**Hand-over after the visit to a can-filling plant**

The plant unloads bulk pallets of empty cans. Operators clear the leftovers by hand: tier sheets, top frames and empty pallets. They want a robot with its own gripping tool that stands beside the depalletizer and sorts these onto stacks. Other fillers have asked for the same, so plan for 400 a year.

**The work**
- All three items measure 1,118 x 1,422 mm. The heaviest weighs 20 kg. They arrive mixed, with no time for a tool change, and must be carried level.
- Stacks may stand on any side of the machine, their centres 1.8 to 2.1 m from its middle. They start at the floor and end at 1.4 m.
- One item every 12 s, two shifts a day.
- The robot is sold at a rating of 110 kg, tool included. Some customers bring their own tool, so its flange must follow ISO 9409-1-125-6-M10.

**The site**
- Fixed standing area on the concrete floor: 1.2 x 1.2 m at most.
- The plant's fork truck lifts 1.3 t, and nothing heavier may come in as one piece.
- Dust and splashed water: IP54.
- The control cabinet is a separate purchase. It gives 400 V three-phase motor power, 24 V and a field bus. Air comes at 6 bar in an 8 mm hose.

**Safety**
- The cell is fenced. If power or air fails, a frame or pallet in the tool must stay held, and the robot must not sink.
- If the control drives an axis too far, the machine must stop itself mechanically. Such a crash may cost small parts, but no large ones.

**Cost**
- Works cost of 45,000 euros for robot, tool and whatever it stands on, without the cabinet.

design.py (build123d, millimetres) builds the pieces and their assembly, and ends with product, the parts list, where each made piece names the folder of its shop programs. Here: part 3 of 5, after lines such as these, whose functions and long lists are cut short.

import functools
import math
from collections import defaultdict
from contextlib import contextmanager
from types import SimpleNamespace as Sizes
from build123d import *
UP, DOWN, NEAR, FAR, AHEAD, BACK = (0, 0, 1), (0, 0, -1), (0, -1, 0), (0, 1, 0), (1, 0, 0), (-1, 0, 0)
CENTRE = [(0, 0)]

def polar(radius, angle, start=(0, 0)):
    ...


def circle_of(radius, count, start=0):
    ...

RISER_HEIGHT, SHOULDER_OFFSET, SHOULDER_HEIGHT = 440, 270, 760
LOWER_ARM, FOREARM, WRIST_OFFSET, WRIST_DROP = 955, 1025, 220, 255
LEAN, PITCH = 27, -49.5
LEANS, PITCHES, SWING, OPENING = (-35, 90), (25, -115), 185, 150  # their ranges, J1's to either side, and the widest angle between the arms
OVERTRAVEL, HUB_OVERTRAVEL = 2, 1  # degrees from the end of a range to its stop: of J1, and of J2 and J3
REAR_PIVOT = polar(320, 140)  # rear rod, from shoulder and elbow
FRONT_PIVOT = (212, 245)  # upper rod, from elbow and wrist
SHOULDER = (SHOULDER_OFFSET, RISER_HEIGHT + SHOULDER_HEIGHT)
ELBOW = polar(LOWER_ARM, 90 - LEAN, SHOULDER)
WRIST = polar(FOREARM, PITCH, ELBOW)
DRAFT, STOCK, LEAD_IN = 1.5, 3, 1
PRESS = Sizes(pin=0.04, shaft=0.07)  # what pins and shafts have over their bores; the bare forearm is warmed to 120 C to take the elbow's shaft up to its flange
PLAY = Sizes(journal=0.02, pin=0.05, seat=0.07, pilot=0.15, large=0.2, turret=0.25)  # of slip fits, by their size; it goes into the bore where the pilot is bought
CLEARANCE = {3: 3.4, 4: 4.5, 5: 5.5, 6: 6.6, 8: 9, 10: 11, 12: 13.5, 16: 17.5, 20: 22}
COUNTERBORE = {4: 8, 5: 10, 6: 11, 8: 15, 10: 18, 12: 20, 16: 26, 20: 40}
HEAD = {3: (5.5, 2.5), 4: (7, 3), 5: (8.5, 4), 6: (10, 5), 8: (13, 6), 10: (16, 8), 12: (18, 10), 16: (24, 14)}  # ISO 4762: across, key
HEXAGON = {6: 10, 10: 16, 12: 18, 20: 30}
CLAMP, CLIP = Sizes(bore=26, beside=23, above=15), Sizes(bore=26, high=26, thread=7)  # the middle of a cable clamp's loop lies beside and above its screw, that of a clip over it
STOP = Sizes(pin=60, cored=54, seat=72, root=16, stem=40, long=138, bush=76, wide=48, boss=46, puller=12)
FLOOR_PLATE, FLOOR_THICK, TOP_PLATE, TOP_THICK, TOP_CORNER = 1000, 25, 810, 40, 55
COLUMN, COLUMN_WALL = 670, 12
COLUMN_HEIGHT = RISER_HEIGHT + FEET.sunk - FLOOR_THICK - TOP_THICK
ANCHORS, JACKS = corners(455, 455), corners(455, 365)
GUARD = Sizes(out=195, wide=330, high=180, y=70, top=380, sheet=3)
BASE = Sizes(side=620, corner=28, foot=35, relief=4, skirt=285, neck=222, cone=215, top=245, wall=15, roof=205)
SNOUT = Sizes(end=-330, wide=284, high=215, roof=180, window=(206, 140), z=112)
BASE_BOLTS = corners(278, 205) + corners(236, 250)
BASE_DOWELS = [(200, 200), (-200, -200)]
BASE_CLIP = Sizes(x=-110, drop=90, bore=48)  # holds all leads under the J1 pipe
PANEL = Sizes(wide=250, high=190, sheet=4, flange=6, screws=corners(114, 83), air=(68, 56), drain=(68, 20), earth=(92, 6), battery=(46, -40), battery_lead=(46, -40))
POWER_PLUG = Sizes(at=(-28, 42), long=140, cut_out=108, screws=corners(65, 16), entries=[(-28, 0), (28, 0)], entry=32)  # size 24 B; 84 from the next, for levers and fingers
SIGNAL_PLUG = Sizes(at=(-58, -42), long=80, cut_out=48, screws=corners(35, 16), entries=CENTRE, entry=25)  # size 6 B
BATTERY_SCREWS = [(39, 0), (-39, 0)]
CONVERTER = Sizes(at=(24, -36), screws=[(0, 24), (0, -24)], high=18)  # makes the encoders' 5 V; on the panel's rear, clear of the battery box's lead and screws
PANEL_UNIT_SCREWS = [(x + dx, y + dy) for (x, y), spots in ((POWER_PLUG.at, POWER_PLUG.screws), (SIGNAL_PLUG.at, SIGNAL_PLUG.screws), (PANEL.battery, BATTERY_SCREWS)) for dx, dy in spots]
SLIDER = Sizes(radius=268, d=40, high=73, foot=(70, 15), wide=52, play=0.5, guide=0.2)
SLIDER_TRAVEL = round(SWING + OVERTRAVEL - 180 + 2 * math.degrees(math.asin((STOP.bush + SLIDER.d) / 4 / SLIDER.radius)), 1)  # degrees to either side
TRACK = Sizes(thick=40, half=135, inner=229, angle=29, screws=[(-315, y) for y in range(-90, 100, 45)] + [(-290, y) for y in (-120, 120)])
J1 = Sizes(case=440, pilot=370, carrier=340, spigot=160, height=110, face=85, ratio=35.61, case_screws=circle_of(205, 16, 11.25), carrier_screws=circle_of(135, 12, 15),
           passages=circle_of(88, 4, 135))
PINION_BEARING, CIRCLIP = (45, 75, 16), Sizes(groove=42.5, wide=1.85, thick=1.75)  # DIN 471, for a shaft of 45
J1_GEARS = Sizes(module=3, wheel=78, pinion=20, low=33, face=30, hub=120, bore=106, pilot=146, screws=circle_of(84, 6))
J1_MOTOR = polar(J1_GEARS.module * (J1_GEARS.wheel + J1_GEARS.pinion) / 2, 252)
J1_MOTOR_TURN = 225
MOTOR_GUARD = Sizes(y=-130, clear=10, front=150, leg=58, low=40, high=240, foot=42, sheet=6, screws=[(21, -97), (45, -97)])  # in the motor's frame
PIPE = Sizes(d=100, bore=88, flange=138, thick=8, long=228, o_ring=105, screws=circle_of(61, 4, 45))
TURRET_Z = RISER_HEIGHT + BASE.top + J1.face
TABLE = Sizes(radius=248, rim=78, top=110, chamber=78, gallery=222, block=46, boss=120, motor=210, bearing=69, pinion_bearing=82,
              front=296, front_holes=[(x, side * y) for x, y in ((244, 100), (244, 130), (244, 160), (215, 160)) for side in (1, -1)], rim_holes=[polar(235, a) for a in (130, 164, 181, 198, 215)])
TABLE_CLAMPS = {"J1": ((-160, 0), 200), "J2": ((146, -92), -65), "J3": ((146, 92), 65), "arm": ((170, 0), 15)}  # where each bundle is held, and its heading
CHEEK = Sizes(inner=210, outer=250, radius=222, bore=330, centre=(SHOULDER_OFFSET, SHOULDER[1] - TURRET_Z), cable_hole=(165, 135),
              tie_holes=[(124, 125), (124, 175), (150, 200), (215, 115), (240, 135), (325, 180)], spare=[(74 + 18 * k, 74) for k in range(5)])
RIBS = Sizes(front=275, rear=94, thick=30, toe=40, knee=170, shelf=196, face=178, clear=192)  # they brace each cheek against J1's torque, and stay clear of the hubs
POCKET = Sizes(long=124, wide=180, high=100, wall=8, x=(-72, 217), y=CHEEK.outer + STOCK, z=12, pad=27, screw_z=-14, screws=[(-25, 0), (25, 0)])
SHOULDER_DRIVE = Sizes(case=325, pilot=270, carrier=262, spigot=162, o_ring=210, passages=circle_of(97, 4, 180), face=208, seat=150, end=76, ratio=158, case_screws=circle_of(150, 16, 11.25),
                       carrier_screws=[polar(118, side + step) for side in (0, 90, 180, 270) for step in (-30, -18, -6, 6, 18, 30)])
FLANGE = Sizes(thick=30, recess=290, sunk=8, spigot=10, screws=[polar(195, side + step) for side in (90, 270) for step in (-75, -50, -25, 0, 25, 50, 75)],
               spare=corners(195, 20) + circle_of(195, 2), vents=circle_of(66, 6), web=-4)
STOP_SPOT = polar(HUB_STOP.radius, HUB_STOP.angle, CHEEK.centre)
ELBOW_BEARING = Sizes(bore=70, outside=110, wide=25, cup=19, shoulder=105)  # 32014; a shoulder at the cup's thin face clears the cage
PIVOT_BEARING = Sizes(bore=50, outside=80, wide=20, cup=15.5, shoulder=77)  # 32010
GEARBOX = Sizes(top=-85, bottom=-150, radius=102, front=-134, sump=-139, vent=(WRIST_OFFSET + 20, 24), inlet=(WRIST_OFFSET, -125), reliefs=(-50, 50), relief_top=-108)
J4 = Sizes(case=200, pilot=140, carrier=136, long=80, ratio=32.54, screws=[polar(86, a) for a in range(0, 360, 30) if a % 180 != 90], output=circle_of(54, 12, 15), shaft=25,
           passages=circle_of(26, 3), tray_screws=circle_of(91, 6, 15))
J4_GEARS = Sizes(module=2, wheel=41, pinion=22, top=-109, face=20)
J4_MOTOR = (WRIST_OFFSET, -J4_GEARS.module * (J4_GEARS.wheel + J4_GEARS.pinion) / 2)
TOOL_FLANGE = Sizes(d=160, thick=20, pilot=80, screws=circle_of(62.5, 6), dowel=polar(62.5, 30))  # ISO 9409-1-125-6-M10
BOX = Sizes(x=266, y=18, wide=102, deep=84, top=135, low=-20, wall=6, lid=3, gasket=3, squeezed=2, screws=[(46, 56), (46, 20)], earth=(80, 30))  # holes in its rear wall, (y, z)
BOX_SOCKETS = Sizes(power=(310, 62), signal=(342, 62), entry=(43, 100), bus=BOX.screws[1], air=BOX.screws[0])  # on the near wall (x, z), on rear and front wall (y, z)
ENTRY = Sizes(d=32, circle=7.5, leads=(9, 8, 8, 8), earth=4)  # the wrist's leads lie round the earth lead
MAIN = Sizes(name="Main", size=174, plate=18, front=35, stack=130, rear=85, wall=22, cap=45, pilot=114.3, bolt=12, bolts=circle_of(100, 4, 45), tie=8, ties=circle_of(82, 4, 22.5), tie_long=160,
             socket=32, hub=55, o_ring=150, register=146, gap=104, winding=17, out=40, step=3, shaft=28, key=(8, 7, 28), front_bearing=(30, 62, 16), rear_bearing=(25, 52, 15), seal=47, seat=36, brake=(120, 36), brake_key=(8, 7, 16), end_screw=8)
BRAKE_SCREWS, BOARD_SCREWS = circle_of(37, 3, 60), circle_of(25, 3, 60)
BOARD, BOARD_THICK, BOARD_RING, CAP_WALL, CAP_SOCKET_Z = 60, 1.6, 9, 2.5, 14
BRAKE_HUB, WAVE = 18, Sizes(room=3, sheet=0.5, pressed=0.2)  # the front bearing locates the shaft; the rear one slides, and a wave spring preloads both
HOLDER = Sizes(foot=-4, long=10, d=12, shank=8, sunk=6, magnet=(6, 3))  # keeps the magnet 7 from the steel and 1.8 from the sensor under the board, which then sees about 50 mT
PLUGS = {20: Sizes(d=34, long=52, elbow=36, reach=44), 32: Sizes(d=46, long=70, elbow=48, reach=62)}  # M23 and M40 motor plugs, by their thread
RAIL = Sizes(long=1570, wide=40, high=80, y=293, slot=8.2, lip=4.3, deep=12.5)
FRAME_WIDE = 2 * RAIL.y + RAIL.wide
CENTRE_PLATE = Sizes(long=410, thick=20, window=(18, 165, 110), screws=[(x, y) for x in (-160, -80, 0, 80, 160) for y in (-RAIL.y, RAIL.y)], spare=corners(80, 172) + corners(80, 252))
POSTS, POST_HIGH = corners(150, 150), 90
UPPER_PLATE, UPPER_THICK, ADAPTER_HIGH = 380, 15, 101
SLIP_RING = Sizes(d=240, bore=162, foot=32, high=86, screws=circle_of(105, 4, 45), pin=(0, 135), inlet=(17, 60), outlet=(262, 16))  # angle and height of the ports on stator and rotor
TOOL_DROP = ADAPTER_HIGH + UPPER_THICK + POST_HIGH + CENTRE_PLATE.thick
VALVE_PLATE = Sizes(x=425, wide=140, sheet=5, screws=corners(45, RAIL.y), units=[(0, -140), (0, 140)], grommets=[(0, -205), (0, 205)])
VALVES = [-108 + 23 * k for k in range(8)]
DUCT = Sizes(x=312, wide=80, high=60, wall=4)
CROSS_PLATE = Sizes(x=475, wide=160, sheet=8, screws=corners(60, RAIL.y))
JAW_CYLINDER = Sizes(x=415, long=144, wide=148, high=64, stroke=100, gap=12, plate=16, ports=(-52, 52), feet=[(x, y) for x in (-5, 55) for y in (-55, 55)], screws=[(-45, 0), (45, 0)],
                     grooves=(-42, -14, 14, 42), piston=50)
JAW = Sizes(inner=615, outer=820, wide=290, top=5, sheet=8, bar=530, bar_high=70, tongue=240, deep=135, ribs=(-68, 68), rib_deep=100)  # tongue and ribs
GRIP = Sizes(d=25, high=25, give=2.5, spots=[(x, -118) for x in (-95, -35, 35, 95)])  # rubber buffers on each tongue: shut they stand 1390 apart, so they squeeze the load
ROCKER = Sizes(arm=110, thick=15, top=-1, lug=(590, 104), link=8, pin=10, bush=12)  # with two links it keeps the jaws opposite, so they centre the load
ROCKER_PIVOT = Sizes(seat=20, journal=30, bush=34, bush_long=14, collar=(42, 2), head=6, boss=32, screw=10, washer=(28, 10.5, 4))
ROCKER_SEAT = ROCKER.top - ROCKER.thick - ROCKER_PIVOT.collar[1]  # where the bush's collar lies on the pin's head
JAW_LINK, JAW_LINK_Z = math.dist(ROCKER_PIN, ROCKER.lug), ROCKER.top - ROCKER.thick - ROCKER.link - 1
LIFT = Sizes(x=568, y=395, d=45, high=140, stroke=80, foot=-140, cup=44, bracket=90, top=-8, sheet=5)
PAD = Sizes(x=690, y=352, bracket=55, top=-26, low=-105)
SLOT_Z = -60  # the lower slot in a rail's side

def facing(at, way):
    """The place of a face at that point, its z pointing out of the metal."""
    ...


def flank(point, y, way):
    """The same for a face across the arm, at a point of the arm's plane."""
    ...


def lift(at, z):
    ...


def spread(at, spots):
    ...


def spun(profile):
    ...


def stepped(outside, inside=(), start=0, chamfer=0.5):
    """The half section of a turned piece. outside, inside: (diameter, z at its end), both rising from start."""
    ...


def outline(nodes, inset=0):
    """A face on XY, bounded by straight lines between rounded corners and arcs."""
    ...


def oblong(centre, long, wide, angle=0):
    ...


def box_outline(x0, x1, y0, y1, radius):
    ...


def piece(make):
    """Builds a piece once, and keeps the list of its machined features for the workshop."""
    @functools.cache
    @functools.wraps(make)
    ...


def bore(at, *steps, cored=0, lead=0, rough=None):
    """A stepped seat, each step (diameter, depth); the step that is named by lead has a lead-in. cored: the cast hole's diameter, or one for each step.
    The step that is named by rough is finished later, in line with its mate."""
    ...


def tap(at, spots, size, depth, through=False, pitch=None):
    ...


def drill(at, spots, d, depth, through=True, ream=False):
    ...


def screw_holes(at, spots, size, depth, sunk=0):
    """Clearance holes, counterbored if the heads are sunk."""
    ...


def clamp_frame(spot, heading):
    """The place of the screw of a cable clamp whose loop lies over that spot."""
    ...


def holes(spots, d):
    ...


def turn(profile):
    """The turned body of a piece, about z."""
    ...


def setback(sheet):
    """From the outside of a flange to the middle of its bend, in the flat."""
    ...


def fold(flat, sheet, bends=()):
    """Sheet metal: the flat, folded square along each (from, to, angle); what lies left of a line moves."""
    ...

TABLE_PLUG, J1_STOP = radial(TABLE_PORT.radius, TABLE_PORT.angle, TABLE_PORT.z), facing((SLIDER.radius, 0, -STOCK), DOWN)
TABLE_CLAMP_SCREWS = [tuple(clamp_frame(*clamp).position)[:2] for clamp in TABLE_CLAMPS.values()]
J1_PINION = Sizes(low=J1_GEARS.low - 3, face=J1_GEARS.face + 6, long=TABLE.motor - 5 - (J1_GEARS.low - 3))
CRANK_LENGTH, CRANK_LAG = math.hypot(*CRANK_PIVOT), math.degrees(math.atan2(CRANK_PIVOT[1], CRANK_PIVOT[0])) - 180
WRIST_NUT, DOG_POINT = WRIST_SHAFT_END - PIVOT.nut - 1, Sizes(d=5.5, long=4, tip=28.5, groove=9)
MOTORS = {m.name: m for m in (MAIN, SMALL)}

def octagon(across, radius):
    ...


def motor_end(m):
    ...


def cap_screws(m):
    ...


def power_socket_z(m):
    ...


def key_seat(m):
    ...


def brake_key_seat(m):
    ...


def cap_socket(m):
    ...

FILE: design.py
@piece
def make_adapter():
    f = TOOL_FLANGE
    with BuildPart() as adapter:
        turn(stepped([(99.7, 0), (f.d, ADAPTER_HIGH), (f.pilot - PLAY.seat, ADAPTER_HIGH + 7)], [(88, ADAPTER_HIGH - 15), (62, ADAPTER_HIGH + 7)], -5, 1))
        top = facing((0, 0, ADAPTER_HIGH), UP)
        drill(top, f.screws, 12.5, ADAPTER_HIGH)
        drill(top, [f.dowel], 10, 15, through=False, ream=True)
    return adapter.part


@piece
def make_upper_plate():
    with BuildPart() as plate:
        with BuildSketch() as flat:
            RectangleRounded(UPPER_PLATE, UPPER_PLATE, 15)
            Circle(50, mode=Mode.SUBTRACT)
        fold(flat.sketch, UPPER_THICK)
        top = facing((0, 0, UPPER_THICK), UP)
        screw_holes(top, TOOL_FLANGE.screws, 10, UPPER_THICK)
        screw_holes(top, POSTS, 12, UPPER_THICK)
        screw_holes(top, SLIP_RING.screws, 8, UPPER_THICK)
    return plate.part


@piece
def make_post():
    with BuildPart() as post:
        turn(stepped([(44, 8), (32, 20), (24, POST_HIGH)], chamfer=1))
        tap(facing((0, 0, POST_HIGH), UP), CENTRE, 12, 24)
        tap(facing((0, 0, 0), DOWN), CENTRE, 12, 24)
    return post.part


@piece
def make_centre_plate():
    p = CENTRE_PLATE
    with BuildPart() as plate:
        with BuildSketch() as flat:
            RectangleRounded(p.long, FRAME_WIDE, 15)
            near, far, half = p.window
            window = outline([*box_outline(near, far, -half, half, 25), (near, 46, 20), ((0, 0), -ROCKER_PIVOT.boss), (near, -46, 20)])
            add([window, Rot(0, 0, 180) * window], mode=Mode.SUBTRACT)  # the bridge between them widens round the pin of the jaws' rocker
        fold(flat.sketch, p.thick)
        top = facing((0, 0, p.thick), UP)
        screw_holes(top, p.screws, 8, p.thick)
        tap(top, p.spare, 8, p.thick, through=True)
        drill(top, CENTRE, ROCKER_PIVOT.seat, p.thick, ream=True)
        screw_holes(top, POSTS, 12, p.thick)
    return plate.part


def t_slot():
    """An 8 mm T-slot whose mouth lies at the origin and opens toward +y."""
    half = [(RAIL.slot / 2, 1), (RAIL.slot / 2, -RAIL.lip), (10, -RAIL.lip), (10, -7), (4.6, -RAIL.deep)]
    return Face(Wire.make_polygon([(-x, y) for x, y in half] + half[::-1]))


@piece
def make_rail():
    w, h = RAIL.wide / 2, RAIL.high / 2
    with BuildPart() as rail:
        with BuildSketch(Plane.YZ):
            RectangleRounded(RAIL.wide, RAIL.high, 4)
            mouths = [Location((0, h), 0), Location((0, -h), 180)] + [Location((side * w, z), -90 * side) for side in (1, -1) for z in (w, -w)]
            add([mouth * t_slot() for mouth in mouths] + holes([(0, w), (0, -w)], 6.8), mode=Mode.SUBTRACT)
            RectangleRounded(32, 13, 2, mode=Mode.SUBTRACT)
        extrude(amount=RAIL.long / 2, both=True)
    return rail.part


@piece
def make_duct():
    with BuildPart() as duct:
        with BuildSketch(Plane.XZ):
            RectangleRounded(DUCT.wide, DUCT.high, 5)
            RectangleRounded(DUCT.wide - 2 * DUCT.wall, DUCT.high - 2 * DUCT.wall, 1, mode=Mode.SUBTRACT)
        extrude(amount=FRAME_WIDE / 2, both=True)
        ends = [(0, RAIL.y), (0, -RAIL.y)]
        drill(facing((0, 0, DUCT.high / 2), UP), ends, 16, DUCT.wall)
        screw_holes(facing((0, 0, -DUCT.high / 2), DOWN), ends, 8, DUCT.wall)
    return duct.part


@piece
def make_valve_plate():
    p = VALVE_PLATE
    with BuildPart() as plate:
        with BuildSketch() as flat:
            RectangleRounded(p.wide, FRAME_WIDE, 6)
            add(holes(p.screws, CLEARANCE[8]) + holes(p.grommets, 30), mode=Mode.SUBTRACT)
            RectangleRounded(56, 230, 10, mode=Mode.SUBTRACT)
        fold(flat.sketch, p.sheet)
        tap(facing((0, 0, p.sheet), UP), p.units, 5, p.sheet, through=True)
    return plate.part


@piece
def make_cross_plate():
    p = CROSS_PLATE
    with BuildPart() as plate:
        with BuildSketch() as flat:
            RectangleRounded(p.wide, FRAME_WIDE, 6)
            add(holes(p.screws + [(x + JAW_CYLINDER.x - p.x, y) for x, y in JAW_CYLINDER.feet], CLEARANCE[8] + 1), mode=Mode.SUBTRACT)
            with Locations((0, 180), (0, -180)):
                RectangleRounded(84, 160, 20, mode=Mode.SUBTRACT)
        fold(flat.sketch, p.sheet)
    return plate.part


def leg(sheet, down):
    """Where a point of an angle's leg lies in the flat; the leg's outside is at y = 0, and down counts from the angle's top."""
    return 2 * setback(sheet) - down


@piece
def make_jaw_plate():
    t, long, half = JAW.sheet, JAW.outer + JAW.sheet - JAW.inner, JAW.wide / 2
    centre = JAW.top + RAIL.high - JAW_CYLINDER.high / 2
    with BuildPart() as jaw:
        with BuildSketch() as flat:
            with Locations((0, leg(t, JAW.top + RAIL.high - 2))):
                Rectangle(JAW.wide, long - leg(t, JAW.top + RAIL.high - 2), align=(Align.CENTER, Align.MIN))
            with Locations((0, long - 70)):
                RectangleRounded(JAW.wide + 64, 56, 5)
            for side in (1, -1):
                for x, inner, outer in ((102, 22, 7), (34, 7, 22)):
                    add(outline([(side * x + inner, 42, 4), (side * x + outer, long - 36, 4), (side * x - outer, long - 36, 4), (side * x - inner, 42, 4)]), mode=Mode.SUBTRACT)
            add(holes([(x, leg(t, centre)) for x, _ in JAW_CYLINDER.screws], CLEARANCE[8]), mode=Mode.SUBTRACT)
        fold(flat.sketch, t, [((half, setback(t)), (-half, setback(t)), -90)])
    return jaw.part


@piece
def make_jaw_blade():
    """y = 0 is the rails' top; it hangs under the jaw plate, and only its buffers touch the edge of a frame or a pallet's deck. The cups reach 55 below it."""
    t, bar, tongue = JAW.sheet, JAW.bar / 2, JAW.tongue / 2
    half = [(tongue, -JAW.deep, 12), (tongue, -JAW.bar_high - 30, 20), (bar, -JAW.bar_high + 15, 15), (bar, JAW.top - t, 15)]
    with BuildPart() as blade:
        with BuildSketch() as flat:
            add(outline(half + [(-x, y, r) for x, y, r in half[::-1]]))
        fold(flat.sketch, t)
        screw_holes(facing((0, 0, 0), DOWN), [(x, -y) for x, y in GRIP.spots], 6, t)
    return blade.part


@piece
def make_jaw_rib():
    """Welded between the jaw plate's leg and the blade; y = 0 is the rails' top."""
    leg_x, top, low = JAW.inner + JAW.sheet, JAW.top - JAW.sheet, 4 - RAIL.high
    with BuildPart() as web:
        with BuildSketch() as flat:
            add(outline([(leg_x, low, 2), (leg_x + 40, low, 60), (JAW.outer, -JAW.rib_deep, 2), (JAW.outer, top, 2), (leg_x, top, 2 * JAW.sheet + 1)]))
        fold(flat.sketch, JAW.sheet)
    return web.part


@piece
def make_jaw_lug():
    """Welded to the jaw plate's leg; its origin is on the link's pin."""
    root = JAW.inner - ROCKER.lug[0]
    with BuildPart() as lug:
        with BuildSketch() as flat:
            add(outline([(root, -24, 1), (root, 24, 1), ((0, 0), 15)]))
        fold(flat.sketch, ROCKER.thick)
        tap(facing((0, 0, ROCKER.thick), UP), CENTRE, 8, ROCKER.thick, through=True)
    return lug.part


@piece
def make_jaw_link():
    with BuildPart() as link:
        with BuildSketch() as flat:
            add(outline([((0, 0), 15), ((JAW_LINK, 0), 15)]))
        fold(flat.sketch, ROCKER.link)
        drill(facing((0, 0, ROCKER.link), UP), [(0, 0), (JAW_LINK, 0)], ROCKER.bush, ROCKER.link, ream=True)
    return link.part


@piece
def make_jaw_rocker():
    p = ROCKER_PIVOT
    with BuildPart() as rocker:
        with BuildSketch() as flat:
            add(outline([((ROCKER.arm, 0), 14), (0, p.boss, 100), ((-ROCKER.arm, 0), 14), (0, -p.boss, 100)]))
            Circle(p.bush / 2 - 2, mode=Mode.SUBTRACT)
        fold(flat.sketch, ROCKER.thick)
        top = facing((0, 0, ROCKER.thick), UP)
        bore(facing((0, 0, 0), DOWN), (p.bush, ROCKER.thick), cored=p.bush - 4)
        tap(top, circle_of(ROCKER.arm, 2), 8, ROCKER.thick, through=True)
    return rocker.part


@piece
def make_rocker_pin():
    """z = 0 is its shoulder, under the centre plate; it ends 0.5 inside the plate, so the washer clamps it."""
    p, low, end = ROCKER_PIVOT, ROCKER_SEAT - ROCKER_PIVOT.head, CENTRE_PLATE.thick - 0.5
    with BuildPart() as pin:
        turn(stepped([(p.collar[0], ROCKER_SEAT), (p.journal - 2 * PLAY.journal, 0), (p.seat - PLAY.journal, end)], start=low))
        screw_holes(facing((0, 0, end), UP), CENTRE, p.screw, end - low)
    return pin.part


@piece
def side_bracket(wide, top, out, hole):
    """An angle on a rail's side: its leg lies on y = 0, and it carries one stem."""
    t = LIFT.sheet
    low = leg(t, top + RAIL.high - 4)
    with BuildPart() as bracket:
        with BuildSketch() as flat:
            add(outline(box_outline(-wide / 2, wide / 2, low, out + wide / 2, 6)))
            add(holes([(0, out)], hole) + holes([(x, leg(t, top - SLOT_Z)) for x in bracket_screws(wide)], CLEARANCE[8]), mode=Mode.SUBTRACT)
        fold(flat.sketch, t, [((wide / 2, setback(t)), (-wide / 2, setback(t)), -90)])
    return bracket.part


def bracket_screws(wide):
    return 15 - wide / 2, wide / 2 - 15


def make_lift_bracket():
    return side_bracket(LIFT.bracket, LIFT.top, LIFT.y - FRAME_WIDE / 2, 20.4)


def make_pad_bracket():
    return side_bracket(PAD.bracket, PAD.top, PAD.y - FRAME_WIDE / 2, 13)


@piece
def make_cup_plate():
    with BuildPart() as plate:
        with BuildSketch() as flat:
            with Locations((LIFT.cup / 2, 0)):
                RectangleRounded(108, 46, 5)
            add(holes(CENTRE, CLEARANCE[8]) + holes([(LIFT.cup, 0)], CLEARANCE[10]), mode=Mode.SUBTRACT)
        fold(flat.sketch, LIFT.sheet)
    return plate.part


# ---------------------------------------------------------------- Bought parts

def hexagon(across, low, high):
    return Solid.extrude(Face(Wire.make_polygon([(*p, low) for p in circle_of(across / math.sqrt(3), 6)])), (0, 0, high - low))


def pegs(spots, d, low, high):
    return [Pos(*spot, low) * Solid.make_cylinder(d / 2, high - low) for spot in spots]


def brick(x0, x1, y0, y1, z0, z1, radius=2):
    return Pos(0, 0, z0) * Solid.extrude(outline(box_outline(x0, x1, y0, y1, radius)), (0, 0, z1 - z0))


def tube(outside, inside, low, high):
    return spun([(inside / 2, low), (outside / 2, low), (outside / 2, high), (inside / 2, high)])


@functools.cache
def cap_screw(size, long):
    across, key = HEAD[size]
    tip = min(0.6, 0.12 * size)
    body = spun([(0, -long), (size / 2 - tip, -long), (size / 2, tip - long), (size / 2, 0), (across / 2, 0), (across / 2, 0.9 * size), (across / 2 - 0.09 * size, size), (0, size)])
    return body.cut(hexagon(key, 0.45 * size, size))


@functools.cache
def button_screw(size, long):
    across, high, key = {3: (5.7, 1.65, 2), 5: (9.5, 2.75, 3), 6: (10.5, 3.3, 4)}[size]
    body = spun([(0, -long), (size / 2 - 0.5, -long), (size / 2, 0.5 - long), (size / 2, 0), (across / 2, 0), (across / 2, 0.15 * high), (0.4 * across, 0.65 * high), (0.26 * across, high), (0, high)])
    return body.cut(hexagon(key, 0.4 * high, high))


@functools.cache
def hex_bolt(size, long):
    return hexagon(HEXAGON[size], 0, {6: 4, 20: 12.5}[size]).fuse(*pegs(CENTRE, size, -long, 0))


@functools.cache
def nut(size, high):
    return hexagon(HEXAGON[size], 0, high).cut(*pegs(CENTRE, size, 0, high))


@functools.cache
def nylon_nut():
    """ISO 7040 M6."""
    return nut(6, 5.2).fuse(tube(9.4, 6, 5.2, 7))


@functools.cache
def dog_screw(long):
    """ISO 4028 M8; z = 0 is its top."""
    return spun(stepped([(DOG_POINT.d, DOG_POINT.long - long), (8, 0)], start=-long, chamfer=0.6)).cut(hexagon(4, -5, 0))


@functools.cache
def shoulder_screw(long):
    """ISO 7379, 10 on M8; z = 0 is the end of its shoulder."""
    return spun(stepped([(8, 0), (ROCKER.pin - 0.04, long), (16, long + 7)], start=-13)).cut(hexagon(5, long + 3, long + 7))


@functools.cache
def plain_bush(inside, outside, long, collar):
    """z = 0 lies on the face that it is pressed into, toward +z."""
    return spun(stepped([(collar[0], 0), (outside + PRESS.pin, long)], [(inside, long)], -collar[1], 0.3))


@functools.cache
def taper_plug():
    """DIN 906 M8 x 1; z = 0 is its top."""
    return stud(8, -8, 0).cut(hexagon(4, -4, 0))


@functools.cache
def grommet(hole):
    """A push-in rubber bush; z = 0 lies on the wall."""
    return spun(stepped([(hole, 0), (hole + 7, 3)], [(hole - 6, 3)], -8, 1))


@functools.cache
def earth_lug(size):
    """A ring terminal, its barrel toward +x."""
    return tube(2 * size, size + 0.4, 0, 1).fuse(brick(size - 1, 12, -2.5, 2.5, 0, 1, 0.5), brick(10, 20, -2.5, 2.5, 0, 5, 1))


@functools.cache
def entry_seal():
    """A push-in rubber plate that grips and seals each of the wrist's leads; z = 0 lies on the wall."""
    plate = spun(stepped([(ENTRY.d, 0), (ENTRY.d + 6, 4)], start=-BOX.wall - 3, chamfer=1))
    leads = [*zip(circle_of(ENTRY.circle, 4, 135), ENTRY.leads), ((0, 0), ENTRY.earth)]
    return plate.cut(*(peg for (x, y), d in leads for peg in pegs([(x, -y)], d, -BOX.wall - 3, 4)))


@functools.cache
def circlip():
    """DIN 471, as it sits in its groove."""
    body = (Pos(-1, 0) * tube(CIRCLIP.groove + 7.4, 1, 0, CIRCLIP.thick)).fuse(*pegs([(24, 5), (24, -5)], 7.5, 0, CIRCLIP.thick))
    return body.cut(*pegs(CENTRE, CIRCLIP.groove, 0, 2), *pegs([(24.5, 5), (24.5, -5)], 2.5, 0, 2), brick(0, 30, -1.5, 1.5, 0, 2, 0.5))


@functools.cache
def wave_spring(name):
    """Four waves; z = 0 lies on the rear bearing's outer ring, into which it is drawn."""
    outside = MOTORS[name].rear_bearing[1] - 1
    pitch, swing = (outside - 3) / 2, (WAVE.room + WAVE.pressed - WAVE.sheet) / 2
    wave = Edge.make_spline([Vector(pitch * k / 8, -outside, swing * (1 + math.cos(math.pi * k / 4)) - WAVE.pressed) for k in range(-12, 13)])
    sheet = Solid.extrude(Face.extrude(wave, (0, 0, WAVE.sheet)), (0, 2 * outside, 0))
    return sheet.intersect(tube(outside, outside - 6, -1, WAVE.room + 1)).solids()[0]


@functools.cache
def grip_buffer():
    """z = 0 lies on the jaw, and its stud goes through."""
    return spun(stepped([(6, 0), (GRIP.d, GRIP.high)], start=-18, chamfer=0.8))


@functools.cache
def cable_tie(d):
    return tube(d + 2.6, d, -2.4, 2.4).fuse(brick(d / 2 + 0.5, d / 2 + 6, -4, 4, -3.5, 3.5, 1))


@functools.cache
def ring(outside, inside, wide):
    return tube(outside, inside, 0, wide)


@functools.cache
def stud(d, low, high):
    return spun(stepped([(d, high)], start=low, chamfer=d / 10))


@functools.cache
def o_ring(bore_d, cord):
    return Solid.make_torus((bore_d + cord) / 2, cord / 2)


@functools.cache
def locknut(size, outside, wide):
    """A slotted locknut, with its locking insert."""
    return tube(outside, size, 0, wide).cut(*(Rot(0, 0, turn_by) * Pos(outside / 2 - 2.5, -3, 0) * Solid.make_box(4, 6, wide) for turn_by in range(0, 360, 90)))


@functools.cache
def bearing_ring(bore_d, outside, wide, outer):
    race, shield = (bore_d + 0.32 * (outside - bore_d)) / 2, (outside - 0.26 * (outside - bore_d)) / 2
    track = lambda play: [(race + play, wide / 3 + play), (race - 1 + play, wide / 3 + play), (race - 1 + play, 2 * wide / 3 - play), (race + play, 2 * wide / 3 - play)]
    if not outer:
        return spun([(bore_d / 2, 0), (race, 0), *track(0), (race, wide), (bore_d / 2, wide)])
    return spun([(race + 0.05, 0.3), (shield, 0.3), (shield, 0), (outside / 2, 0), (outside / 2, wide), (shield, wide), (shield, wide - 0.3), (race + 0.05, wide - 0.3), *track(0.05)[::-1]])


@functools.cache
def tapered_ring(bore_d, outer):
    """Cone or cup of a tapered roller bearing; z = 0 is the cup's back, and the cup takes in the rollers"""
    b = ELBOW_BEARING if bore_d == ELBOW_BEARING.bore else PIVOT_BEARING
    race = lambda z: b.bore / 2 + 0.12 * (b.outside - b.bore) + z / 8
    if not outer:
        return spun([(b.bore / 2, 0), (race(0), 0), (race(b.wide), b.wide), (b.bore / 2, b.wide)])
    return spun([(race(0) + 0.05, 0), (b.outside / 2, 0), (b.outside / 2, b.cup), (race(b.cup) + 0.05, b.cup)])


@functools.cache
def parallel_key(wide, high, long):
    """DIN 6885 A, as it lies in its keyway."""
    return Pos(0, 0, -high / 2 - 0.5) * Solid.extrude(outline(oblong((0, 0), long, wide)), (0, 0, high))


@functools.cache
def j1_reducer():
    """Case, carrier and input; z = 0 lies on the base."""
    r, gear = J1.carrier / 2, J1.face + J1_GEARS.low
    case = spun([(r + 0.1, 7), (J1.case / 2 - 2, 7), (J1.case / 2, 9), (J1.case / 2, J1.face), (194.1, J1.face), (194.1, J1.face - 2.7), (189.4, J1.face - 2.7), (189.4, J1.face), (J1.pilot / 2 - 0.02, J1.face),
                 (J1.pilot / 2 - 0.02, J1.height), (r + 0.1, J1.height), (r + 0.1, 70.1), (r + 8.1, 70.1), (r + 8.1, 39.9), (r + 0.1, 39.9)])
    case = case.cut(*pegs(J1.case_screws, CLEARANCE[12], 0, J1.face), *pegs(J1.case_screws, COUNTERBORE[12], 0, J1.face - 38))
    carrier = spun([(73.1, -7), (J1.spigot / 2 - 0.02, -7), (J1.spigot / 2 - 0.02, 0), (96.9, 0), (96.9, 2.7), (101.6, 2.7), (101.6, 0), (r, 0), (r, 40), (r + 8, 40), (r + 8, 70), (r, 70), (r, J1.height), (102, J1.height), (102, 92),
                    (73.1, 92), (73.1, 70.1), (80.1, 70.1), (80.1, 49.9), (73.1, 49.9)]).cut(*pegs(J1.carrier_screws, 16, 0, 30), *pegs(J1.passages, 10, 0, 92))
    shaft = spun(stepped([(146, 50), (160, 70), (146, 100), (190, gear), (J1_GEARS.pilot - 0.03, gear + 3.5)], [(J1_GEARS.bore, gear + 3.5)], 30))
    return case, carrier, shaft.cut(*pegs(J1_GEARS.screws, 8, 100, gear))


@functools.cache
def shoulder_reducer():
    """Case, carrier and input; z = 0 lies on the shoulder flange, and +z points to the motor."""
    d = SHOULDER_DRIVE
    seat, end, r, top = d.seat - d.face, d.end - d.face, d.pilot / 2 - 0.02, CHEEK.outer + FLANGE.thick - FLANGE.sunk - d.face - 5
    groove, pilot = d.o_ring / 2 - 0.6, d.spigot / 2
    case = spun([(120.1, end - 0.5), (104, end - 0.5), (104, end - 4), (123, end - 4), (125, end - 2), (125, seat - 16), (r, seat - 16), (r, seat - 11), (132.5, seat - 11), (132.5, seat - 6.4), (r, seat - 6.4), (r, seat), (d.case / 2, seat), (d.case / 2, seat + 35),
                 (137, seat + 35), (137, -6), (131.1, -6), (131.1, -50.1), (112.1, -50.1), (112.1, end + 20.1), (120.1, end + 20.1)]).cut(*pegs(d.case_screws, CLEARANCE[12], seat, seat + 35))
    case = case.fuse(brick(-10, 10, -110, 110, end - 4, end - 0.5))  # its end is open to the grease but for this bridge
    carrier = spun([(24.1, end), (120, end), (120, end + 20), (112, end + 20), (112, -50), (d.carrier / 2, -50), (d.carrier / 2, 0), (groove + 4.7, 0), (groove + 4.7, -2.7), (groove, -2.7), (groove, 0),
                    (pilot, 0), (pilot, 6), (pilot - 1, 7), (pilot - 8, 7), (pilot - 8, 0), (24.1, 0), (24.1, -89.9), (32.1, -89.9), (32.1, -110.1), (24.1, -110.1)])
    carrier = carrier.cut(*pegs(d.carrier_screws, 12, -22, 0), *pegs(d.passages, 12, end, 0))
    shaft = spun(stepped([(48, -110), (64, -90), (48, top)], [(0, top - MAIN.out + 4), (MAIN.shaft, top)], end + 0.5))
    return case, carrier, shaft.cut(Pos(0, -4, top - MAIN.out + 4) * Solid.make_box(MAIN.shaft / 2 + 3.3, 8, MAIN.out))


J4_OUTPUT = WRIST_DROP - TOOL_FLANGE.thick + GEARBOX.bottom
J4_KEY, J4_DRAIN = (8, 7, 16), 5 - J4_OUTPUT


def j4_key_seat():
    return facing((J4.shaft / 2, 0, J4_GEARS.top - GEARBOX.bottom - J4_GEARS.face / 2), AHEAD) * Rot(0, 0, 90)


@functools.cache
def j4_reducer():
    """Case, carrier and input; z = 0 lies on the wrist housing."""
    r, top = J4.carrier / 2, J4_GEARS.top - GEARBOX.bottom
    case = spun([(r + 0.1, -J4.long), (J4.case / 2 - 3, -J4.long), (J4.case / 2, 3 - J4.long), (J4.case / 2, 0), (77.35, 0), (77.35, -1.5), (74.65, -1.5), (74.65, 0), (J4.pilot / 2 - 0.02, 0), (J4.pilot / 2 - 0.02, 5),
                 (30, 5), (30, -5.9), (r + 0.1, -5.9), (r + 0.1, -49.9), (r + 6.1, -49.9), (r + 6.1, -70.1), (r + 0.1, -70.1)])
    case = case.cut(*pegs(J4.screws, CLEARANCE[8], -J4.long, 0), *pegs(J4.screws, COUNTERBORE[8], -J4.long, -30))
    carrier = spun([(0, J4_DRAIN), (20, J4_DRAIN), (20, -J4_OUTPUT), (r, -J4_OUTPUT), (r, -70), (r + 6, -70), (r + 6, -50), (r, -50), (r, -6), (16.1, -6), (16.1, -39.9), (22.1, -39.9), (22.1, -55.1), (0, -55.1)])
    carrier = carrier.cut(*pegs(J4.passages, 6, -62, -6), *pegs(CENTRE, 58, -65, -61), *pegs(CENTRE, 6, J4_DRAIN, -65), *pegs(CENTRE, 8, J4_DRAIN, J4_DRAIN + 12))
    shaft = spun(stepped([(44, -40), (32, top - J4_GEARS.face), (J4.shaft - 0.03, top)], start=-55))
    return case.cut(*pegs(J4.tray_screws, 6, -J4.long, 15 - J4.long)), carrier.cut(*pegs(J4.output, 8, -J4_OUTPUT, 18 - J4_OUTPUT)), shaft.cut(j4_key_seat() * parallel_key(*J4_KEY))


def ring_ports(angle, z):
    """The places of the slip ring's bus socket and air fitting, side by side."""
    return [Rot(0, 0, angle) * facing((SLIP_RING.d / 2 - 3, across, z), AHEAD) for across in (11 if angle < 180 else -11, -14 if angle < 180 else 14)]


@functools.cache
def slip_ring():
    """Stator and rotor, each with its bus plug and air fitting; z = 0 lies on the upper plate. The stator rides on the rotor, and a pin in its fork keeps it from turning."""
    s, r = SLIP_RING, SLIP_RING.d / 2
    ports = lambda *at: [place * shape for place, shape in zip(ring_ports(*at), (round_socket(20, 4, 26, 48), round_socket(12, 4, 16, 28, 6)))]
    rotor = spun([(s.bore / 2, 0), (r, 0), (r, s.foot), (92, s.foot), (92, 50), (98, 50), (98, 70), (92, 70), (92, s.high), (s.bore / 2, s.high)])
    fixed = spun([(92.1, s.foot + 2), (r, s.foot + 2), (r, s.high), (92.1, s.high), (92.1, 70.1), (98.1, 70.1), (98.1, 49.9), (92.1, 49.9)])
    fork = brick(-14, 14, r - 5, s.pin[1] + 12, s.high - 8, s.high).cut(brick(-5.25, 5.25, s.pin[1] - 9, s.pin[1] + 20, 0, s.high))
    return fixed.fuse(fork, *ports(*s.inlet)), rotor.fuse(*ports(*s.outlet)).cut(*pegs(s.screws, 8, 0, 16))


@functools.cache
def stator(name):
    m = MOTORS[name]
    stack = Solid.extrude(outline(octagon(m.size - 1, 6)), (0, 0, m.stack))
    turns = spun(stepped([(m.register - 7, -3), (m.register - 0.04, m.stack + 3), (m.register - 7, m.stack + m.winding)], start=-m.winding, chamfer=0.8))
    return stack.fuse(turns).cut(*pegs(m.ties, CLEARANCE[m.tie], 0, m.stack), *pegs(CENTRE, m.gap, -m.winding, m.stack + m.winding))


@functools.cache
def brake(name):
    """Magnet body, friction disc and hub; z = 0 lies on the housing's floor, and the brake hangs below it. Body and disc pass over the rear bearing, and the disc floats on the hub."""
    m = MOTORS[name]
    (d, long), (wide, high, _), shaft = m.brake, m.brake_key, m.front_bearing[0]
    room, neck, top = 0.6 * m.hub, m.rear_bearing[1] / 2 + 1, BRAKE_HUB - long
    body = spun([(room, -long), (d / 2, -long), (d / 2, 0), (neck, 0), (neck, top + 1), (room, top + 1), (room, 8.2 - long), (d / 2 - 6, 8.2 - long), (d / 2 - 6, 3.8 - long), (room, 3.8 - long)])
    disc = tube(d - 14, shaft, 4 - long, 8 - long).cut(hexagon(m.hub + 0.1, -long, 0))
    hub = hexagon(m.hub, -long, top).intersect(spun(stepped([(1.14 * m.hub, top)], [(shaft - 0.02, top)], -long, 1))).solids()[0]
    return body.cut(*pegs(BRAKE_SCREWS, 5, -12, 0)), disc, hub.cut(Pos(0, -wide / 2, -long) * Solid.make_box((shaft + high) / 2 - 0.2, wide, BRAKE_HUB))


@functools.cache
def round_socket(size, shank, d, long, passage=0):
    """A threaded panel socket with its straight plug, or a union with its passage; z = 0 lies on the wall."""
    return spun(stepped([(size, 0), (d + 2, 4), (d - 2, 10), (d, long - 10), (d - 5, long)], [(passage, long)], -shank, 0.8))


@functools.cache
def power_socket(thread):
    """A motor socket with its elbow plug, whose cable leaves along -y."""
    p = PLUGS[thread]
    elbow = Plane.XZ * Pos(0, p.elbow, 0) * spun(stepped([(p.d - 6, p.reach - 14), (p.d - 12, p.reach)], chamfer=2))
    return spun(stepped([(thread, 0), (p.d - 4, 6), (p.d - 8, 14), (p.d, p.long)], start=-13, chamfer=1.5)).fuse(elbow)


def heavy_connector(c):
    half, insert = c.long / 2, c.cut_out / 2 - 2
    glands = [Pos(*spot) * tube(c.entry + 10, c.entry, 76, 100) for spot in c.entries]
    hood = brick(10 - half, half - 10, -21, 21, PANEL.flange, 76, 6).fuse(brick(-half, half, -21.5, 21.5, 0, PANEL.flange, 4), brick(-insert, insert, -17, 17, -14, 0), *glands)
    return hood.cut(*pegs(c.screws, CLEARANCE[4], 0, PANEL.flange))


@functools.cache
def battery_box():
    return brick(-31, 31, -31, 31, 0, 66, 5).fuse(brick(-45, 45, -14, 14, 0, PANEL.flange, 5)).cut(*pegs(BATTERY_SCREWS, CLEARANCE[4], 0, PANEL.flange))


@functools.cache
def converter():
    """z = 0 lies on the connector panel's rear."""
    return brick(-12, 12, -17, 17, 0, CONVERTER.high).fuse(brick(-10, 10, -29, 29, 0, PANEL.flange, 4)).cut(*pegs(CONVERTER.screws, CLEARANCE[4], 0, PANEL.flange))


@functools.cache
def cable_clamp(size):
    loop = Plane.YZ * Pos(CLAMP.beside, CLAMP.above, -10) * tube(CLAMP.bore + 4, CLAMP.bore, 0, 20)
    return loop.fuse(brick(-10, 10, -10, CLAMP.beside - 2, 0, 2, 1)).cut(*pegs(CENTRE, CLEARANCE[size], 0, 2))


def lined_ring(bore_d, high):
    """A rubber-lined pipe clip along x, that high on its boss; z = 0 lies on the wall."""
    return (Plane.YZ * Pos(0, high, -10) * tube(bore_d + 6, bore_d, 0, 20)).fuse(hexagon(13, 0, high - bore_d / 2 - 0.5))


@functools.cache
def cable_clip():
    return lined_ring(CLIP.bore, CLIP.high).cut(*pegs(CENTRE, 6, 0, 9))


@functools.cache
def base_clip():
    return lined_ring(BASE_CLIP.bore, BASE_CLIP.drop).fuse(*pegs(CENTRE, 8, -12, 0))


@functools.cache
def slot_nut():
    """z = 0 is the rail's face."""
    half = [(8, -RAIL.lip), (8, -7.5), (4.8, -11.5)]
    section = Face(Wire.make_polygon([(-11, y, z) for y, z in half + [(-y, z) for y, z in half[::-1]]]))
    return Solid.extrude(section, (22, 0, 0)).cut(*pegs(CENTRE, 8, -12, 0))


JAW_PORTS = [facing((x, -JAW_CYLINDER.wide / 2, JAW_CYLINDER.high - 18), NEAR) for x in JAW_CYLINDER.ports]  # the first opens the jaw, the second shuts it
PORT = Sizes(d=13.16, pitch=1.337, deep=9, branch=28, reach=24, ends=(40, 54))  # G1/4; the pilot's branches, and where the fittings end


def pilot_branch(way):
    return facing((0, 0, PORT.branch), way)

@functools.cache
def check_valve():
    """Keeps the air in the shut cylinder until pressure at its pilot, from the opening line, lifts it."""
    body = spun(stepped([(PORT.d, 0), (22, PORT.ends[1] - 14), (14, PORT.ends[1])], [(4, PORT.ends[1])], 1 - PORT.deep, 1))
    return body.fuse(pilot_branch(BACK) * tube(9, 3, 8, PORT.reach))


@functools.cache
def jaw_cylinder():
    """Body and rods of a guided cylinder, run out along +x; z = 0 is its underside."""
    c = JAW_CYLINDER
    half, axis = c.long / 2, Plane.YZ * Pos(0, c.high / 2, 0)
    guides, face, piston = [(52, 0), (-52, 0), (0, 0)], half + c.gap + c.stroke, (c.piston - 10, c.piston + 10)
    bores = pegs(guides[:2], 20.1, -half, half) + [spun(stepped([(50, piston[1]), (20.1, half)], start=piston[0] - c.stroke, chamfer=0.01))]
    grooves = [Pos(-half, y - 2, c.high - 4) * Solid.make_box(c.long, 4, 4) for y in c.grooves]
    tee = JAW_PORTS[0] * tube(14, 4, 0, PORT.ends[0]).fuse(pilot_branch(AHEAD) * tube(9, 3, 4, PORT.reach))
    body = brick(-half, half, -c.wide / 2, c.wide / 2, 0, c.high, 3).fuse(tee).cut(*(axis * b for b in bores), *pegs(c.feet, 8, 0, 16), *grooves, JAW_PORTS[1] * pegs(CENTRE, PORT.d, -PORT.deep, 0)[0])
    rods = brick(-c.wide / 2 + 1, c.wide / 2 - 1, 2 - c.high / 2, c.high / 2 - 2, face, face + c.plate, 4).fuse(*pegs(guides[:2], 20, -10, face), *pegs(CENTRE, 20, piston[1], face), *pegs(CENTRE, 49.9, *piston))
    return body, (axis * rods).cut(*(axis * peg for peg in pegs(c.screws, 8, face, face + c.plate)))


@functools.cache
def lift_cylinder():
    """Body and hexagonal rod of a round cylinder, run out; z = 0 lies on its bracket."""
    tip = LIFT.foot - LIFT.top
    ports = [Plane.YZ * Pos(0, z, 0) * tube(12, 4, 20, 36) for z in (10, LIFT.high - 12)]
    body = spun(stepped([(20, 0), (LIFT.d + 2, 20), (LIFT.d, LIFT.high - 22), (LIFT.d + 2, LIFT.high)], start=-17, chamfer=1)).fuse(*ports)
    rod = hexagon(13, tip, 15).fuse(*pegs(CENTRE, 37.9, 15, 35)).cut(*pegs(CENTRE, 8, tip, tip + 15))
    return body.cut(hexagon(13.1, -17, 15), *pegs(CENTRE, 38, 15, 35 + LIFT.stroke)), rod


@functools.cache
def vacuum_cup():
    return spun([(2.5, -16), (12, -18), (20, -25), (14, -31), (28, -45), (30, -44), (18, -31), (24, -25), (14, -14), (9, -10), (9, 0), (5, 0), (5, 22), (2.5, 22)])


@functools.cache
def press_pad():
    return spun([(0, 0), (33, 0), (33, 7), (12, 14), (9, 22), (6, 22), (6, 105), (0, 105)])


@functools.cache
def valve_terminal():
    valves = [brick(-44, 40, y - 10.5, y + 10.5, 30, 74) for y in VALVES]
    fittings = [Plane.YZ * Pos(y, z, 0) * tube(9, 4, 46, 60) for y in VALVES for z in (15, 26)]
    return brick(-46, 46, -152, 152, 0, 10, 4).fuse(brick(-46, 46, -125, 125, 10, 30), brick(-46, 46, 68, 125, 30, 80, 4), *valves, *fittings).cut(*pegs(VALVE_PLATE.units, CLEARANCE[5], 0, 10))


@functools.cache
def input_block():
    plugs = [Pos(x, y, 32) * spun(stepped([(16, 14), (13, 38)], chamfer=1)) for x in (-15, 15) for y in range(-90, 100, 45)]
    return brick(-30, 30, -152, 152, 0, 10, 6).fuse(brick(-30, 30, -125, 125, 10, 32, 4), *plugs).cut(*pegs(VALVE_PLATE.units, CLEARANCE[5], 0, 10))


@functools.cache
def ejector():
    body = brick(-44, 44, -17, 17, 0, 40, 4).fuse(Pos(26, 0, 40) * tube(14, 6, 0, 16), Pos(-26, 0, 40) * tube(14, 6, 0, 16))
    return body.cut(*pegs(CENTRE, CLEARANCE[8], 0, 5), *pegs(CENTRE, COUNTERBORE[8], 5, 40))


@functools.cache
def jaw_sensor():
    """An inductive sensor on its foot; it looks down on the jaw's tab."""
    return brick(-14, 14, -138, 16, 0, 5, 4).cut(*pegs(CENTRE, CLEARANCE[8], 0, 5)).cut(brick(-20, 20, -150, -108, 0, 5)).fuse(
        brick(-14, 14, -110, -100, 5, 26), brick(-14, 14, -142, -100, 22, 26), Pos(0, -128, 8) * spun(stepped([(18, 40), (12, 62)], chamfer=1)))


# ---------------------------------------------------------------- Where everything goes, in the order of assembly

places, members, joins, order, standard = defaultdict(list), defaultdict(list), [], [], {}
bench = [order]


def way_of(at, way=UP):
    return [round(v, 5) for v in (at * Pos(*way)).position - at.position]


def lay(body, name, *spots):
    """Gives a body copies of a piece, and returns their names."""
    names = []
    for at in spots:
        places[name].append(at)
        names.append(f"{name}-{len(places[name])}")
    members[body] += names
    return names


def put(names, way, travel, then=None):
    """One step; then is a further move outward, where the way in isn't straight."""
    bench[-1].append({"put": names, **({"path": [[v * travel for v in way], list(then)]} if then else {"from": list(way), "travel": travel})})
    return names


def fit(body, name, at, way=None, travel=150):
    """One copy, which comes from that way, or else along its own z."""
    return put(lay(body, name, at), way or way_of(at), travel)[0]


@contextmanager
def group(name, way, travel, then=None):
    """What is built aside, and then comes as one."""
    bench.append([])
    yield
    order.append({"group": name, "steps": bench.pop()})
    put(["@" + name], way, travel, then)


def screws(body, size, long, at, spots, kind="Screw", then=None):
    name = f"{kind} M{size}x{long}"
    standard[name] = {"bought": f"{dict(Screw='ISO4762', Button='ISO7380')[kind]} M{size}x{long}", "finish": "blackened steel"}
    return put(lay(body, name, *spread(at, spots)), way_of(at), long + 12, then)


def join(a, b, how="press"):
    joins.append([a, b, how])


def bearing(name, inner_body, outer_body, at, way, travel=120):
    return put(lay(inner_body, name + " inner", at) + lay(outer_body, name + " outer", at), way, travel)


def plugs(body, spots):
    for at in spots:
        fit(body, "Grease plug", lift(at, -2), travel=20)


def through_screw(body, at, grip, lug=None):
    """A button screw M6 from that face, and its nut; lug: the turn of an earth lead's terminal under the nut."""
    screws(body, 6, 12 if lug is None else 16, at, CENTRE, "Button")
    back = at * facing((0, 0, -grip), DOWN)
    if lug is not None:
        fit(body, "Earth lug", back * Rot(0, 0, lug), travel=15)
    fit(body, "Nylon nut M6", lift(back, lug is not None), travel=15)


def clamp(body, at, name="Cable clamp", lug=False):
    """A cable clamp and its screw; lug: with an earth lead's terminal under the head."""
    fit(body, name, at, travel=40)
    if lug:
        fit(body, "Earth lug M8", lift(at, 2), travel=15)
    screws(body, 8, 12, lift(at, 2 + lug), CENTRE)


def clip(body, frame, spot, heading, y, wall, window):
    """A cable clip inside a hollow link, on its far wall at y, which is that thick; it comes in by that window."""
    way = Vector(window[0] - spot[0], 0, window[1] - spot[1])
    put(lay(body, "Cable clip", frame * flank(spot, y, NEAR) * Rot(0, 0, heading)), way_of(frame, tuple(way.normalized())), way.length, (0, 120, 0))
    screws(body, 6, wall + CLIP.thread, frame * flank(spot, y + wall, FAR), CENTRE, "Button")


def stop_pin(body, seat, at, way):
    """A stop pin, pressed into that copy from that way, and its bush."""
    pin = fit(body, "Stop pin", at, way, STOP.long + 10)
    join(pin, seat)
    bush = fit(body, "Stop bush", lift(at, STOP.root), travel=STOP.wide + 10)
    join(bush, pin, "glue")
    return bush


def link_frame(point, angle):
    return Pos(point[0], 0, point[1]) * Rot(0, -angle, 0)


def ahead(point, by):
    return point[0] + by[0], point[1] + by[1]


def other(way):
    return tuple(-v for v in way)


CRANK_ANGLE = PITCH + CRANK_LAG + 180
CRANK_END, FOREARM_END = polar(CRANK_LENGTH, CRANK_ANGLE, SHOULDER), polar(CRANK_LENGTH, CRANK_ANGLE, ELBOW)
ROD_FOOT, ROD_HEAD, ROD_TAIL, ROD_NOSE = ahead(SHOULDER, REAR_PIVOT), ahead(ELBOW, REAR_PIVOT), ahead(ELBOW, FRONT_PIVOT), ahead(WRIST, FRONT_PIVOT)
AT_BASE, AT_TURRET, AT_J1 = Pos(0, 0, RISER_HEIGHT), Pos(0, 0, TURRET_Z), Pos(0, 0, RISER_HEIGHT + BASE.top)
AT_ARM, AT_CRANK, AT_FOREARM = link_frame(SHOULDER, 90 - LEAN), link_frame(SHOULDER, CRANK_ANGLE - 180), link_frame(ELBOW, PITCH)
AT_PLATE, AT_WRIST = link_frame(ELBOW, 0), link_frame(WRIST, 0)
AT_FLANGE = AT_WRIST * Pos(WRIST_OFFSET, 0, -WRIST_DROP)
AT_TOOL = lift(AT_FLANGE, -TOOL_DROP)
AT_PANEL = AT_BASE * facing((SNOUT.end, 0, SNOUT.z), BACK)
AT_CONVERTER = AT_PANEL * facing((*CONVERTER.at, 0), DOWN)
AT_SLIDER, AT_SLIP_RING = AT_BASE * Pos(-SLIDER.radius, 0, SNOUT.high), lift(AT_FLANGE, -ADAPTER_HIGH)
AT_DRAIN = AT_BASE * facing((*J1.passages[0], BASE.roof), DOWN)
AT_BOX = {name: AT_WRIST * (flank(spot, BOX.y, NEAR) if name in ("power", "signal") else facing((BOX.x + BOX.wide, *spot), AHEAD)) for name, spot in vars(BOX_SOCKETS).items()}
AT_MOTOR = {"J1": AT_TURRET * Pos(*J1_MOTOR, TABLE.motor) * Rot(0, 0, J1_MOTOR_TURN), "J4": AT_WRIST * Pos(*J4_MOTOR, GEARBOX.top),
            "J2": flank(SHOULDER, FLANGE.sunk - CHEEK.outer - FLANGE.thick, NEAR) * Rot(0, 0, -90), "J3": flank(SHOULDER, CHEEK.outer + FLANGE.thick - FLANGE.sunk, FAR) * Rot(0, 0, 90)}
J1_MESH = math.degrees(math.atan2(J1_MOTOR[1], J1_MOTOR[0]))
RANGES = {"J2": [lean - LEAN for lean in LEANS], "J3": [PITCH - pitch for pitch in PITCHES]}
drives, couples, stops, followers, tool_joints, tool_loops = [], [], [], [], [], []


def mount_motor(axis, m, body, turned=0, pinion=None):
    """Builds a servo motor on the bench and screws it on; returns its stator and rotor."""
    at, spin, name = AT_MOTOR[axis], axis + " rotor", m.name
    shaft_at, out, end = at * Rot(0, 0, turned), way_of(at), motor_end(m)
    rear, back = lift(at, m.front + m.stack), lift(at, end)
    with group(axis + " motor", out, 260):
        flange = fit(body, name + " motor flange", at)
        join(fit(body, name + " shaft seal", lift(at, -1.5), travel=60), flange)
        with group(axis + " rotor", out, 120):
            shaft = fit(spin, name + " motor shaft", shaft_at)
            rotor = fit(spin, name + " rotor", lift(shaft_at, m.front), travel=m.stack + m.rear + 20)
            inner, outer = bearing(name + " front bearing", spin, body, lift(at, 6), other(out), 80)
            join(fit(spin, "Hub key" if m is MAIN else "Brake key", shaft_at * brake_key_seat(m), travel=20), shaft)
            hub = fit(spin, name + " brake hub", lift(shaft_at, end - m.wall), travel=80)
            floating, _ = bearing(name + " rear bearing", spin, body, lift(back, -m.wall), out, 40)
            holder = fit(spin, "Magnet holder", lift(shaft_at, end + HOLDER.foot), travel=20)
            magnet = fit(spin, "Encoder magnet", lift(shaft_at, end + HOLDER.foot + HOLDER.long - HOLDER.magnet[1]), travel=20)
        joins.extend([[rotor, shaft, "glue"], [outer, flange, "press"], [holder, shaft, "glue"], [magnet, holder, "glue"], *([ring, shaft, "press"] for ring in (inner, hub, floating))])
        stack = fit(body, name + " stator", lift(at, m.front), travel=m.stack + m.rear + 40)
        with group(axis + " motor housing", out, m.rear + 30):  # it slides on by hand
            fit(body, name + " motor housing", rear)
            fit(body, name + " wave spring", lift(back, m.rear_bearing[2] - m.wall), other(out), 100)
            put(lay(body, name + " brake", lift(back, -m.wall)) + lay(spin, name + " brake disc", lift(shaft_at, end - m.wall)), other(out), 100)
            screws(body, 5, 30 if m is MAIN else 25, back, BRAKE_SCREWS)
        screws(body, m.tie, m.tie_long, lift(at, m.front - 2 * m.tie + m.tie_long), m.ties)
        fit(body, "Main power socket" if m is MAIN else "Power socket", rear * facing((m.size / 2, 0, power_socket_z(m)), AHEAD), travel=30)
        fit(body, "Encoder board", lift(back, BOARD_RING), travel=30)
        screws(body, 3, 8, lift(back, BOARD_RING + BOARD_THICK), BOARD_SCREWS)
        with group(axis + " cap", out, 50):
            fit(body, name + " encoder cap", back)
            socket = back * cap_socket(m)
            fit(body, "Signal socket", lift(socket, 0.25), travel=30)
            fit(body, "Socket nut", lift(socket, -CAP_WALL - 6.3), way_of(socket, DOWN), 8)
        screws(body, 4, 12, lift(back, 3.5), cap_screws(m))
        fit(body, f"O-ring {m.o_ring}", lift(at, 0.5), other(out), 60)
        join(fit(spin, name + " key", shaft_at * key_seat(m), travel=20), shaft)
        if pinion:
            pinion(shaft_at)
    screws(body, m.bolt, m.plate + (17 if m is MAIN else 13), lift(at, m.plate), m.bolts)
    return stack, rotor


def build_riser():
    floor = fit("ground", "Floor plate", Pos(0, 0, 0))
    walls = [fit("ground", "Riser wall", Rot(0, 0, a) * Pos(COLUMN_WALL / 2, COLUMN_WALL - COLUMN / 2, FLOOR_THICK + COLUMN_HEIGHT / 2) * Rot(90, 0, 0), UP, 400) for a in range(0, 360, 90)]
    guard = fit("ground", "Cable guard", facing((-COLUMN / 2 - GUARD.out, GUARD.y, GUARD.top - GUARD.high / 2), AHEAD), BACK)
    top = fit("ground", "Top plate", Pos(0, 0, FLOOR_THICK + COLUMN_HEIGHT))
    joins.extend([[wall, to, "weld"] for k, wall in enumerate(walls) for to in (floor, walls[k - 1], top)] + [[guard, walls[3], "weld"]])
    on_floor = Pos(0, 0, FLOOR_THICK)
    put(lay("ground", "Anchor stud", *spread(Pos(0, 0, 0), ANCHORS)), UP, 100)  # drilled through the plate and bonded 170 deep into the floor
    put(lay("ground", "Washer M20", *spread(on_floor, ANCHORS)), UP, 80)
    put(lay("ground", "Nut M20", *spread(lift(on_floor, 3), ANCHORS)), UP, 80)
    put(lay("ground", "Bolt M20x70", *spread(Pos(0, 0, 70), JACKS)), UP, 80)
    for dowel in put(lay("ground", "Dowel 16x40", *spread(lift(AT_BASE, -22), BASE_DOWELS)), UP, 50):
        join(dowel, top)


def build_turret():
    gear_at = AT_TURRET * Rot(0, 0, J1_MESH)
    with group("turret on its base", UP, 100):
        turret = fit("turret", "Turret", AT_TURRET)
        join(fit("turret", "Pipe seal", lift(AT_TURRET, TABLE.bearing + 18), DOWN), turret)
        plugs("turret", [AT_TURRET * TABLE_PLUG])
        for spot, heading in TABLE_CLAMPS.values():
            clamp("turret", lift(AT_TURRET, TABLE.top) * clamp_frame(spot, heading))
        for way in (NEAR, FAR):
            join(fit("turret", "Cheek grommet", AT_TURRET * flank(CHEEK.cable_hole, way[1] * (CHEEK.outer + STOCK), way), travel=20), turret)
            stop_pin("turret", turret, AT_TURRET * flank(STOP_SPOT, way[1] * RIBS.face, other(way)), way)
        bush = stop_pin("turret", turret, AT_TURRET * J1_STOP, DOWN)
        with group("J1 reducer", DOWN, 150):
            _, carrier, shaft = put(lay("turret", "J1 case", AT_J1) + lay("ground", "J1 carrier", AT_J1) + lay("J1 gear", "J1 input", AT_J1 * Rot(0, 0, J1_MESH)), UP, 100)
            fit("turret", "J1 O-ring", lift(AT_TURRET, -0.95))
            fit("ground", "Carrier O-ring", lift(AT_J1, 0.95), DOWN, 30)
            gear = fit("J1 gear", "Centre gear", lift(gear_at, J1_GEARS.low))
            screws("J1 gear", 8, 35, lift(gear_at, J1_GEARS.low + J1_GEARS.face - 9), J1_GEARS.screws)
            inner, outer = bearing("Gear bearing", "J1 gear", "turret", lift(AT_TURRET, TABLE.bearing), UP)
        joins.extend([[inner, gear, "press"], [outer, turret, "press"]])
        screws("turret", 12, 60, AT_TURRET * facing((0, 0, -38), DOWN), J1.case_screws)
        with group("base with its stop", DOWN, 100):
            fit("ground", "Base", AT_BASE)
            slider, track = fit("stop slider", "Stop slider", AT_SLIDER, travel=20), fit("ground", "Stop track", lift(AT_BASE, SNOUT.high), travel=100)
            screws("ground", 12, 45, lift(AT_BASE, SNOUT.high + TRACK.thick - 13), TRACK.screws)
        stops.extend({"joint": joint, "at": way * end, "between": [slider, track]} for joint, end in (("stop slider", SLIDER_TRAVEL), ("J1", SWING + OVERTRAVEL)) for way in (-1, 1))
        followers.append({"joint": "stop slider", "between": [slider, bush], "pushed": True})
        roof = AT_BASE * facing((0, 0, BASE.roof), DOWN)
        screws("ground", 16, 65, roof, J1.carrier_screws)
        fit("ground", "Pipe O-ring", lift(roof, -0.5), travel=30)
        pipe = fit("ground", "Cable pipe", lift(AT_BASE, BASE.roof), DOWN, 450)
        screws("ground", 6, 20, lift(roof, PIPE.thick), PIPE.screws)
        fit("ground", "Grease union", AT_DRAIN, travel=30)
        fit("ground", "Base clip", roof * Pos(BASE_CLIP.x, 0), travel=30)
        for mouth in (lift(roof, PIPE.thick), lift(AT_BASE, BASE.roof + PIPE.long)):
            join(fit("ground", "Pipe grommet", mouth, travel=30), pipe)
    for side in (1, -1):
        for name, z in (("Washer M20", BASE.foot - 2), ("Bolt M20x70", BASE.foot + 1)):
            put(lay("ground", name, *spread(lift(AT_BASE, z), [(x, y) for x, y in BASE_BOLTS if x * side > 0])), UP, 75, (side * 300, 0, 0))
    outside = lift(AT_PANEL, PANEL.sheet)
    with group("connector panel with its earth", BACK, 150):
        fit("ground", "Connector panel", AT_PANEL)
        through_screw("ground", outside * Pos(*PANEL.earth), PANEL.sheet, -90)
        fit("ground", "Converter", AT_CONVERTER, travel=30)
        screws("ground", 4, 10, lift(AT_CONVERTER, PANEL.flange), CONVERTER.screws)
    screws("ground", 6, 12, outside, PANEL.screws)
    for name, spot in (("Heavy connector", POWER_PLUG.at), ("Signal connector", SIGNAL_PLUG.at), ("Battery box", PANEL.battery)):
        fit("ground", name, outside * Pos(*spot), travel=60)
    screws("ground", 4, 10, lift(outside, PANEL.flange), PANEL_UNIT_SCREWS)
    fit("ground", "Air union", outside * Pos(*PANEL.air), travel=60)
    fit("ground", "Grease outlet", outside * Pos(*PANEL.drain), travel=60)

    def pinion(at):
        low = lift(at, J1_PINION.low - TABLE.motor)
        with group("J1 pinion", DOWN, 60):
            stem = fit("J1 rotor", "J1 pinion", low)
            seat = lift(at, TABLE.pinion_bearing - TABLE.motor)
            inner, _ = bearing("Pinion bearing", "J1 rotor", "turret", seat, UP, 140)  # its outer ring slides into the turret, and floats there
            join(inner, stem)
            join(fit("J1 rotor", "Circlip", lift(seat, PINION_BEARING[2]), travel=120), stem, "snap")
        screws("J1 rotor", 8, 60, at * facing((0, 0, -MAIN.out - 44), DOWN), CENTRE)

    by = mount_motor("J1", MAIN, "turret", J1_MESH + 180 + 180 / J1_GEARS.pinion - J1_MOTOR_TURN, pinion)
    fit("turret", "Motor guard", AT_MOTOR["J1"] * Plane((0, MOTOR_GUARD.y, 0), x_dir=BACK, z_dir=FAR).location, UP, 260)
    put(lay("turret", "Bolt M6x16", *spread(lift(AT_MOTOR["J1"], MOTOR_GUARD.sheet), MOTOR_GUARD.screws)), UP, 30)
    drives.append({"joint": "J1", "by": by, "rated": 3100, "peak": 7800, "speed": 145, "brake": True})  # the controller holds its starts and stops to 5850, to spare the elbow's shaft
    couples.extend([{"follows": "J1 gear", "drive": "J1", "ratio": -J1.ratio, "between": [shaft, carrier], "unit": True},
                    {"follows": "J1 rotor", "drive": "J1 gear", "ratio": -J1_GEARS.wheel / J1_GEARS.pinion, "between": ["J1 pinion-1", gear]}])
    for way, turn_by in ((NEAR, 0), (FAR, 180)):
        for x in POCKET.x:
            fit("turret", "Fork pocket", AT_TURRET * Pos(x, way[1] * (POCKET.y + POCKET.wide / 2), POCKET.z) * Rot(0, 0, turn_by), way, 60)
            screws("turret", 12, 30, AT_TURRET * flank((x, POCKET.screw_z), way[1] * (POCKET.y + POCKET.wall), way), POCKET.screws)
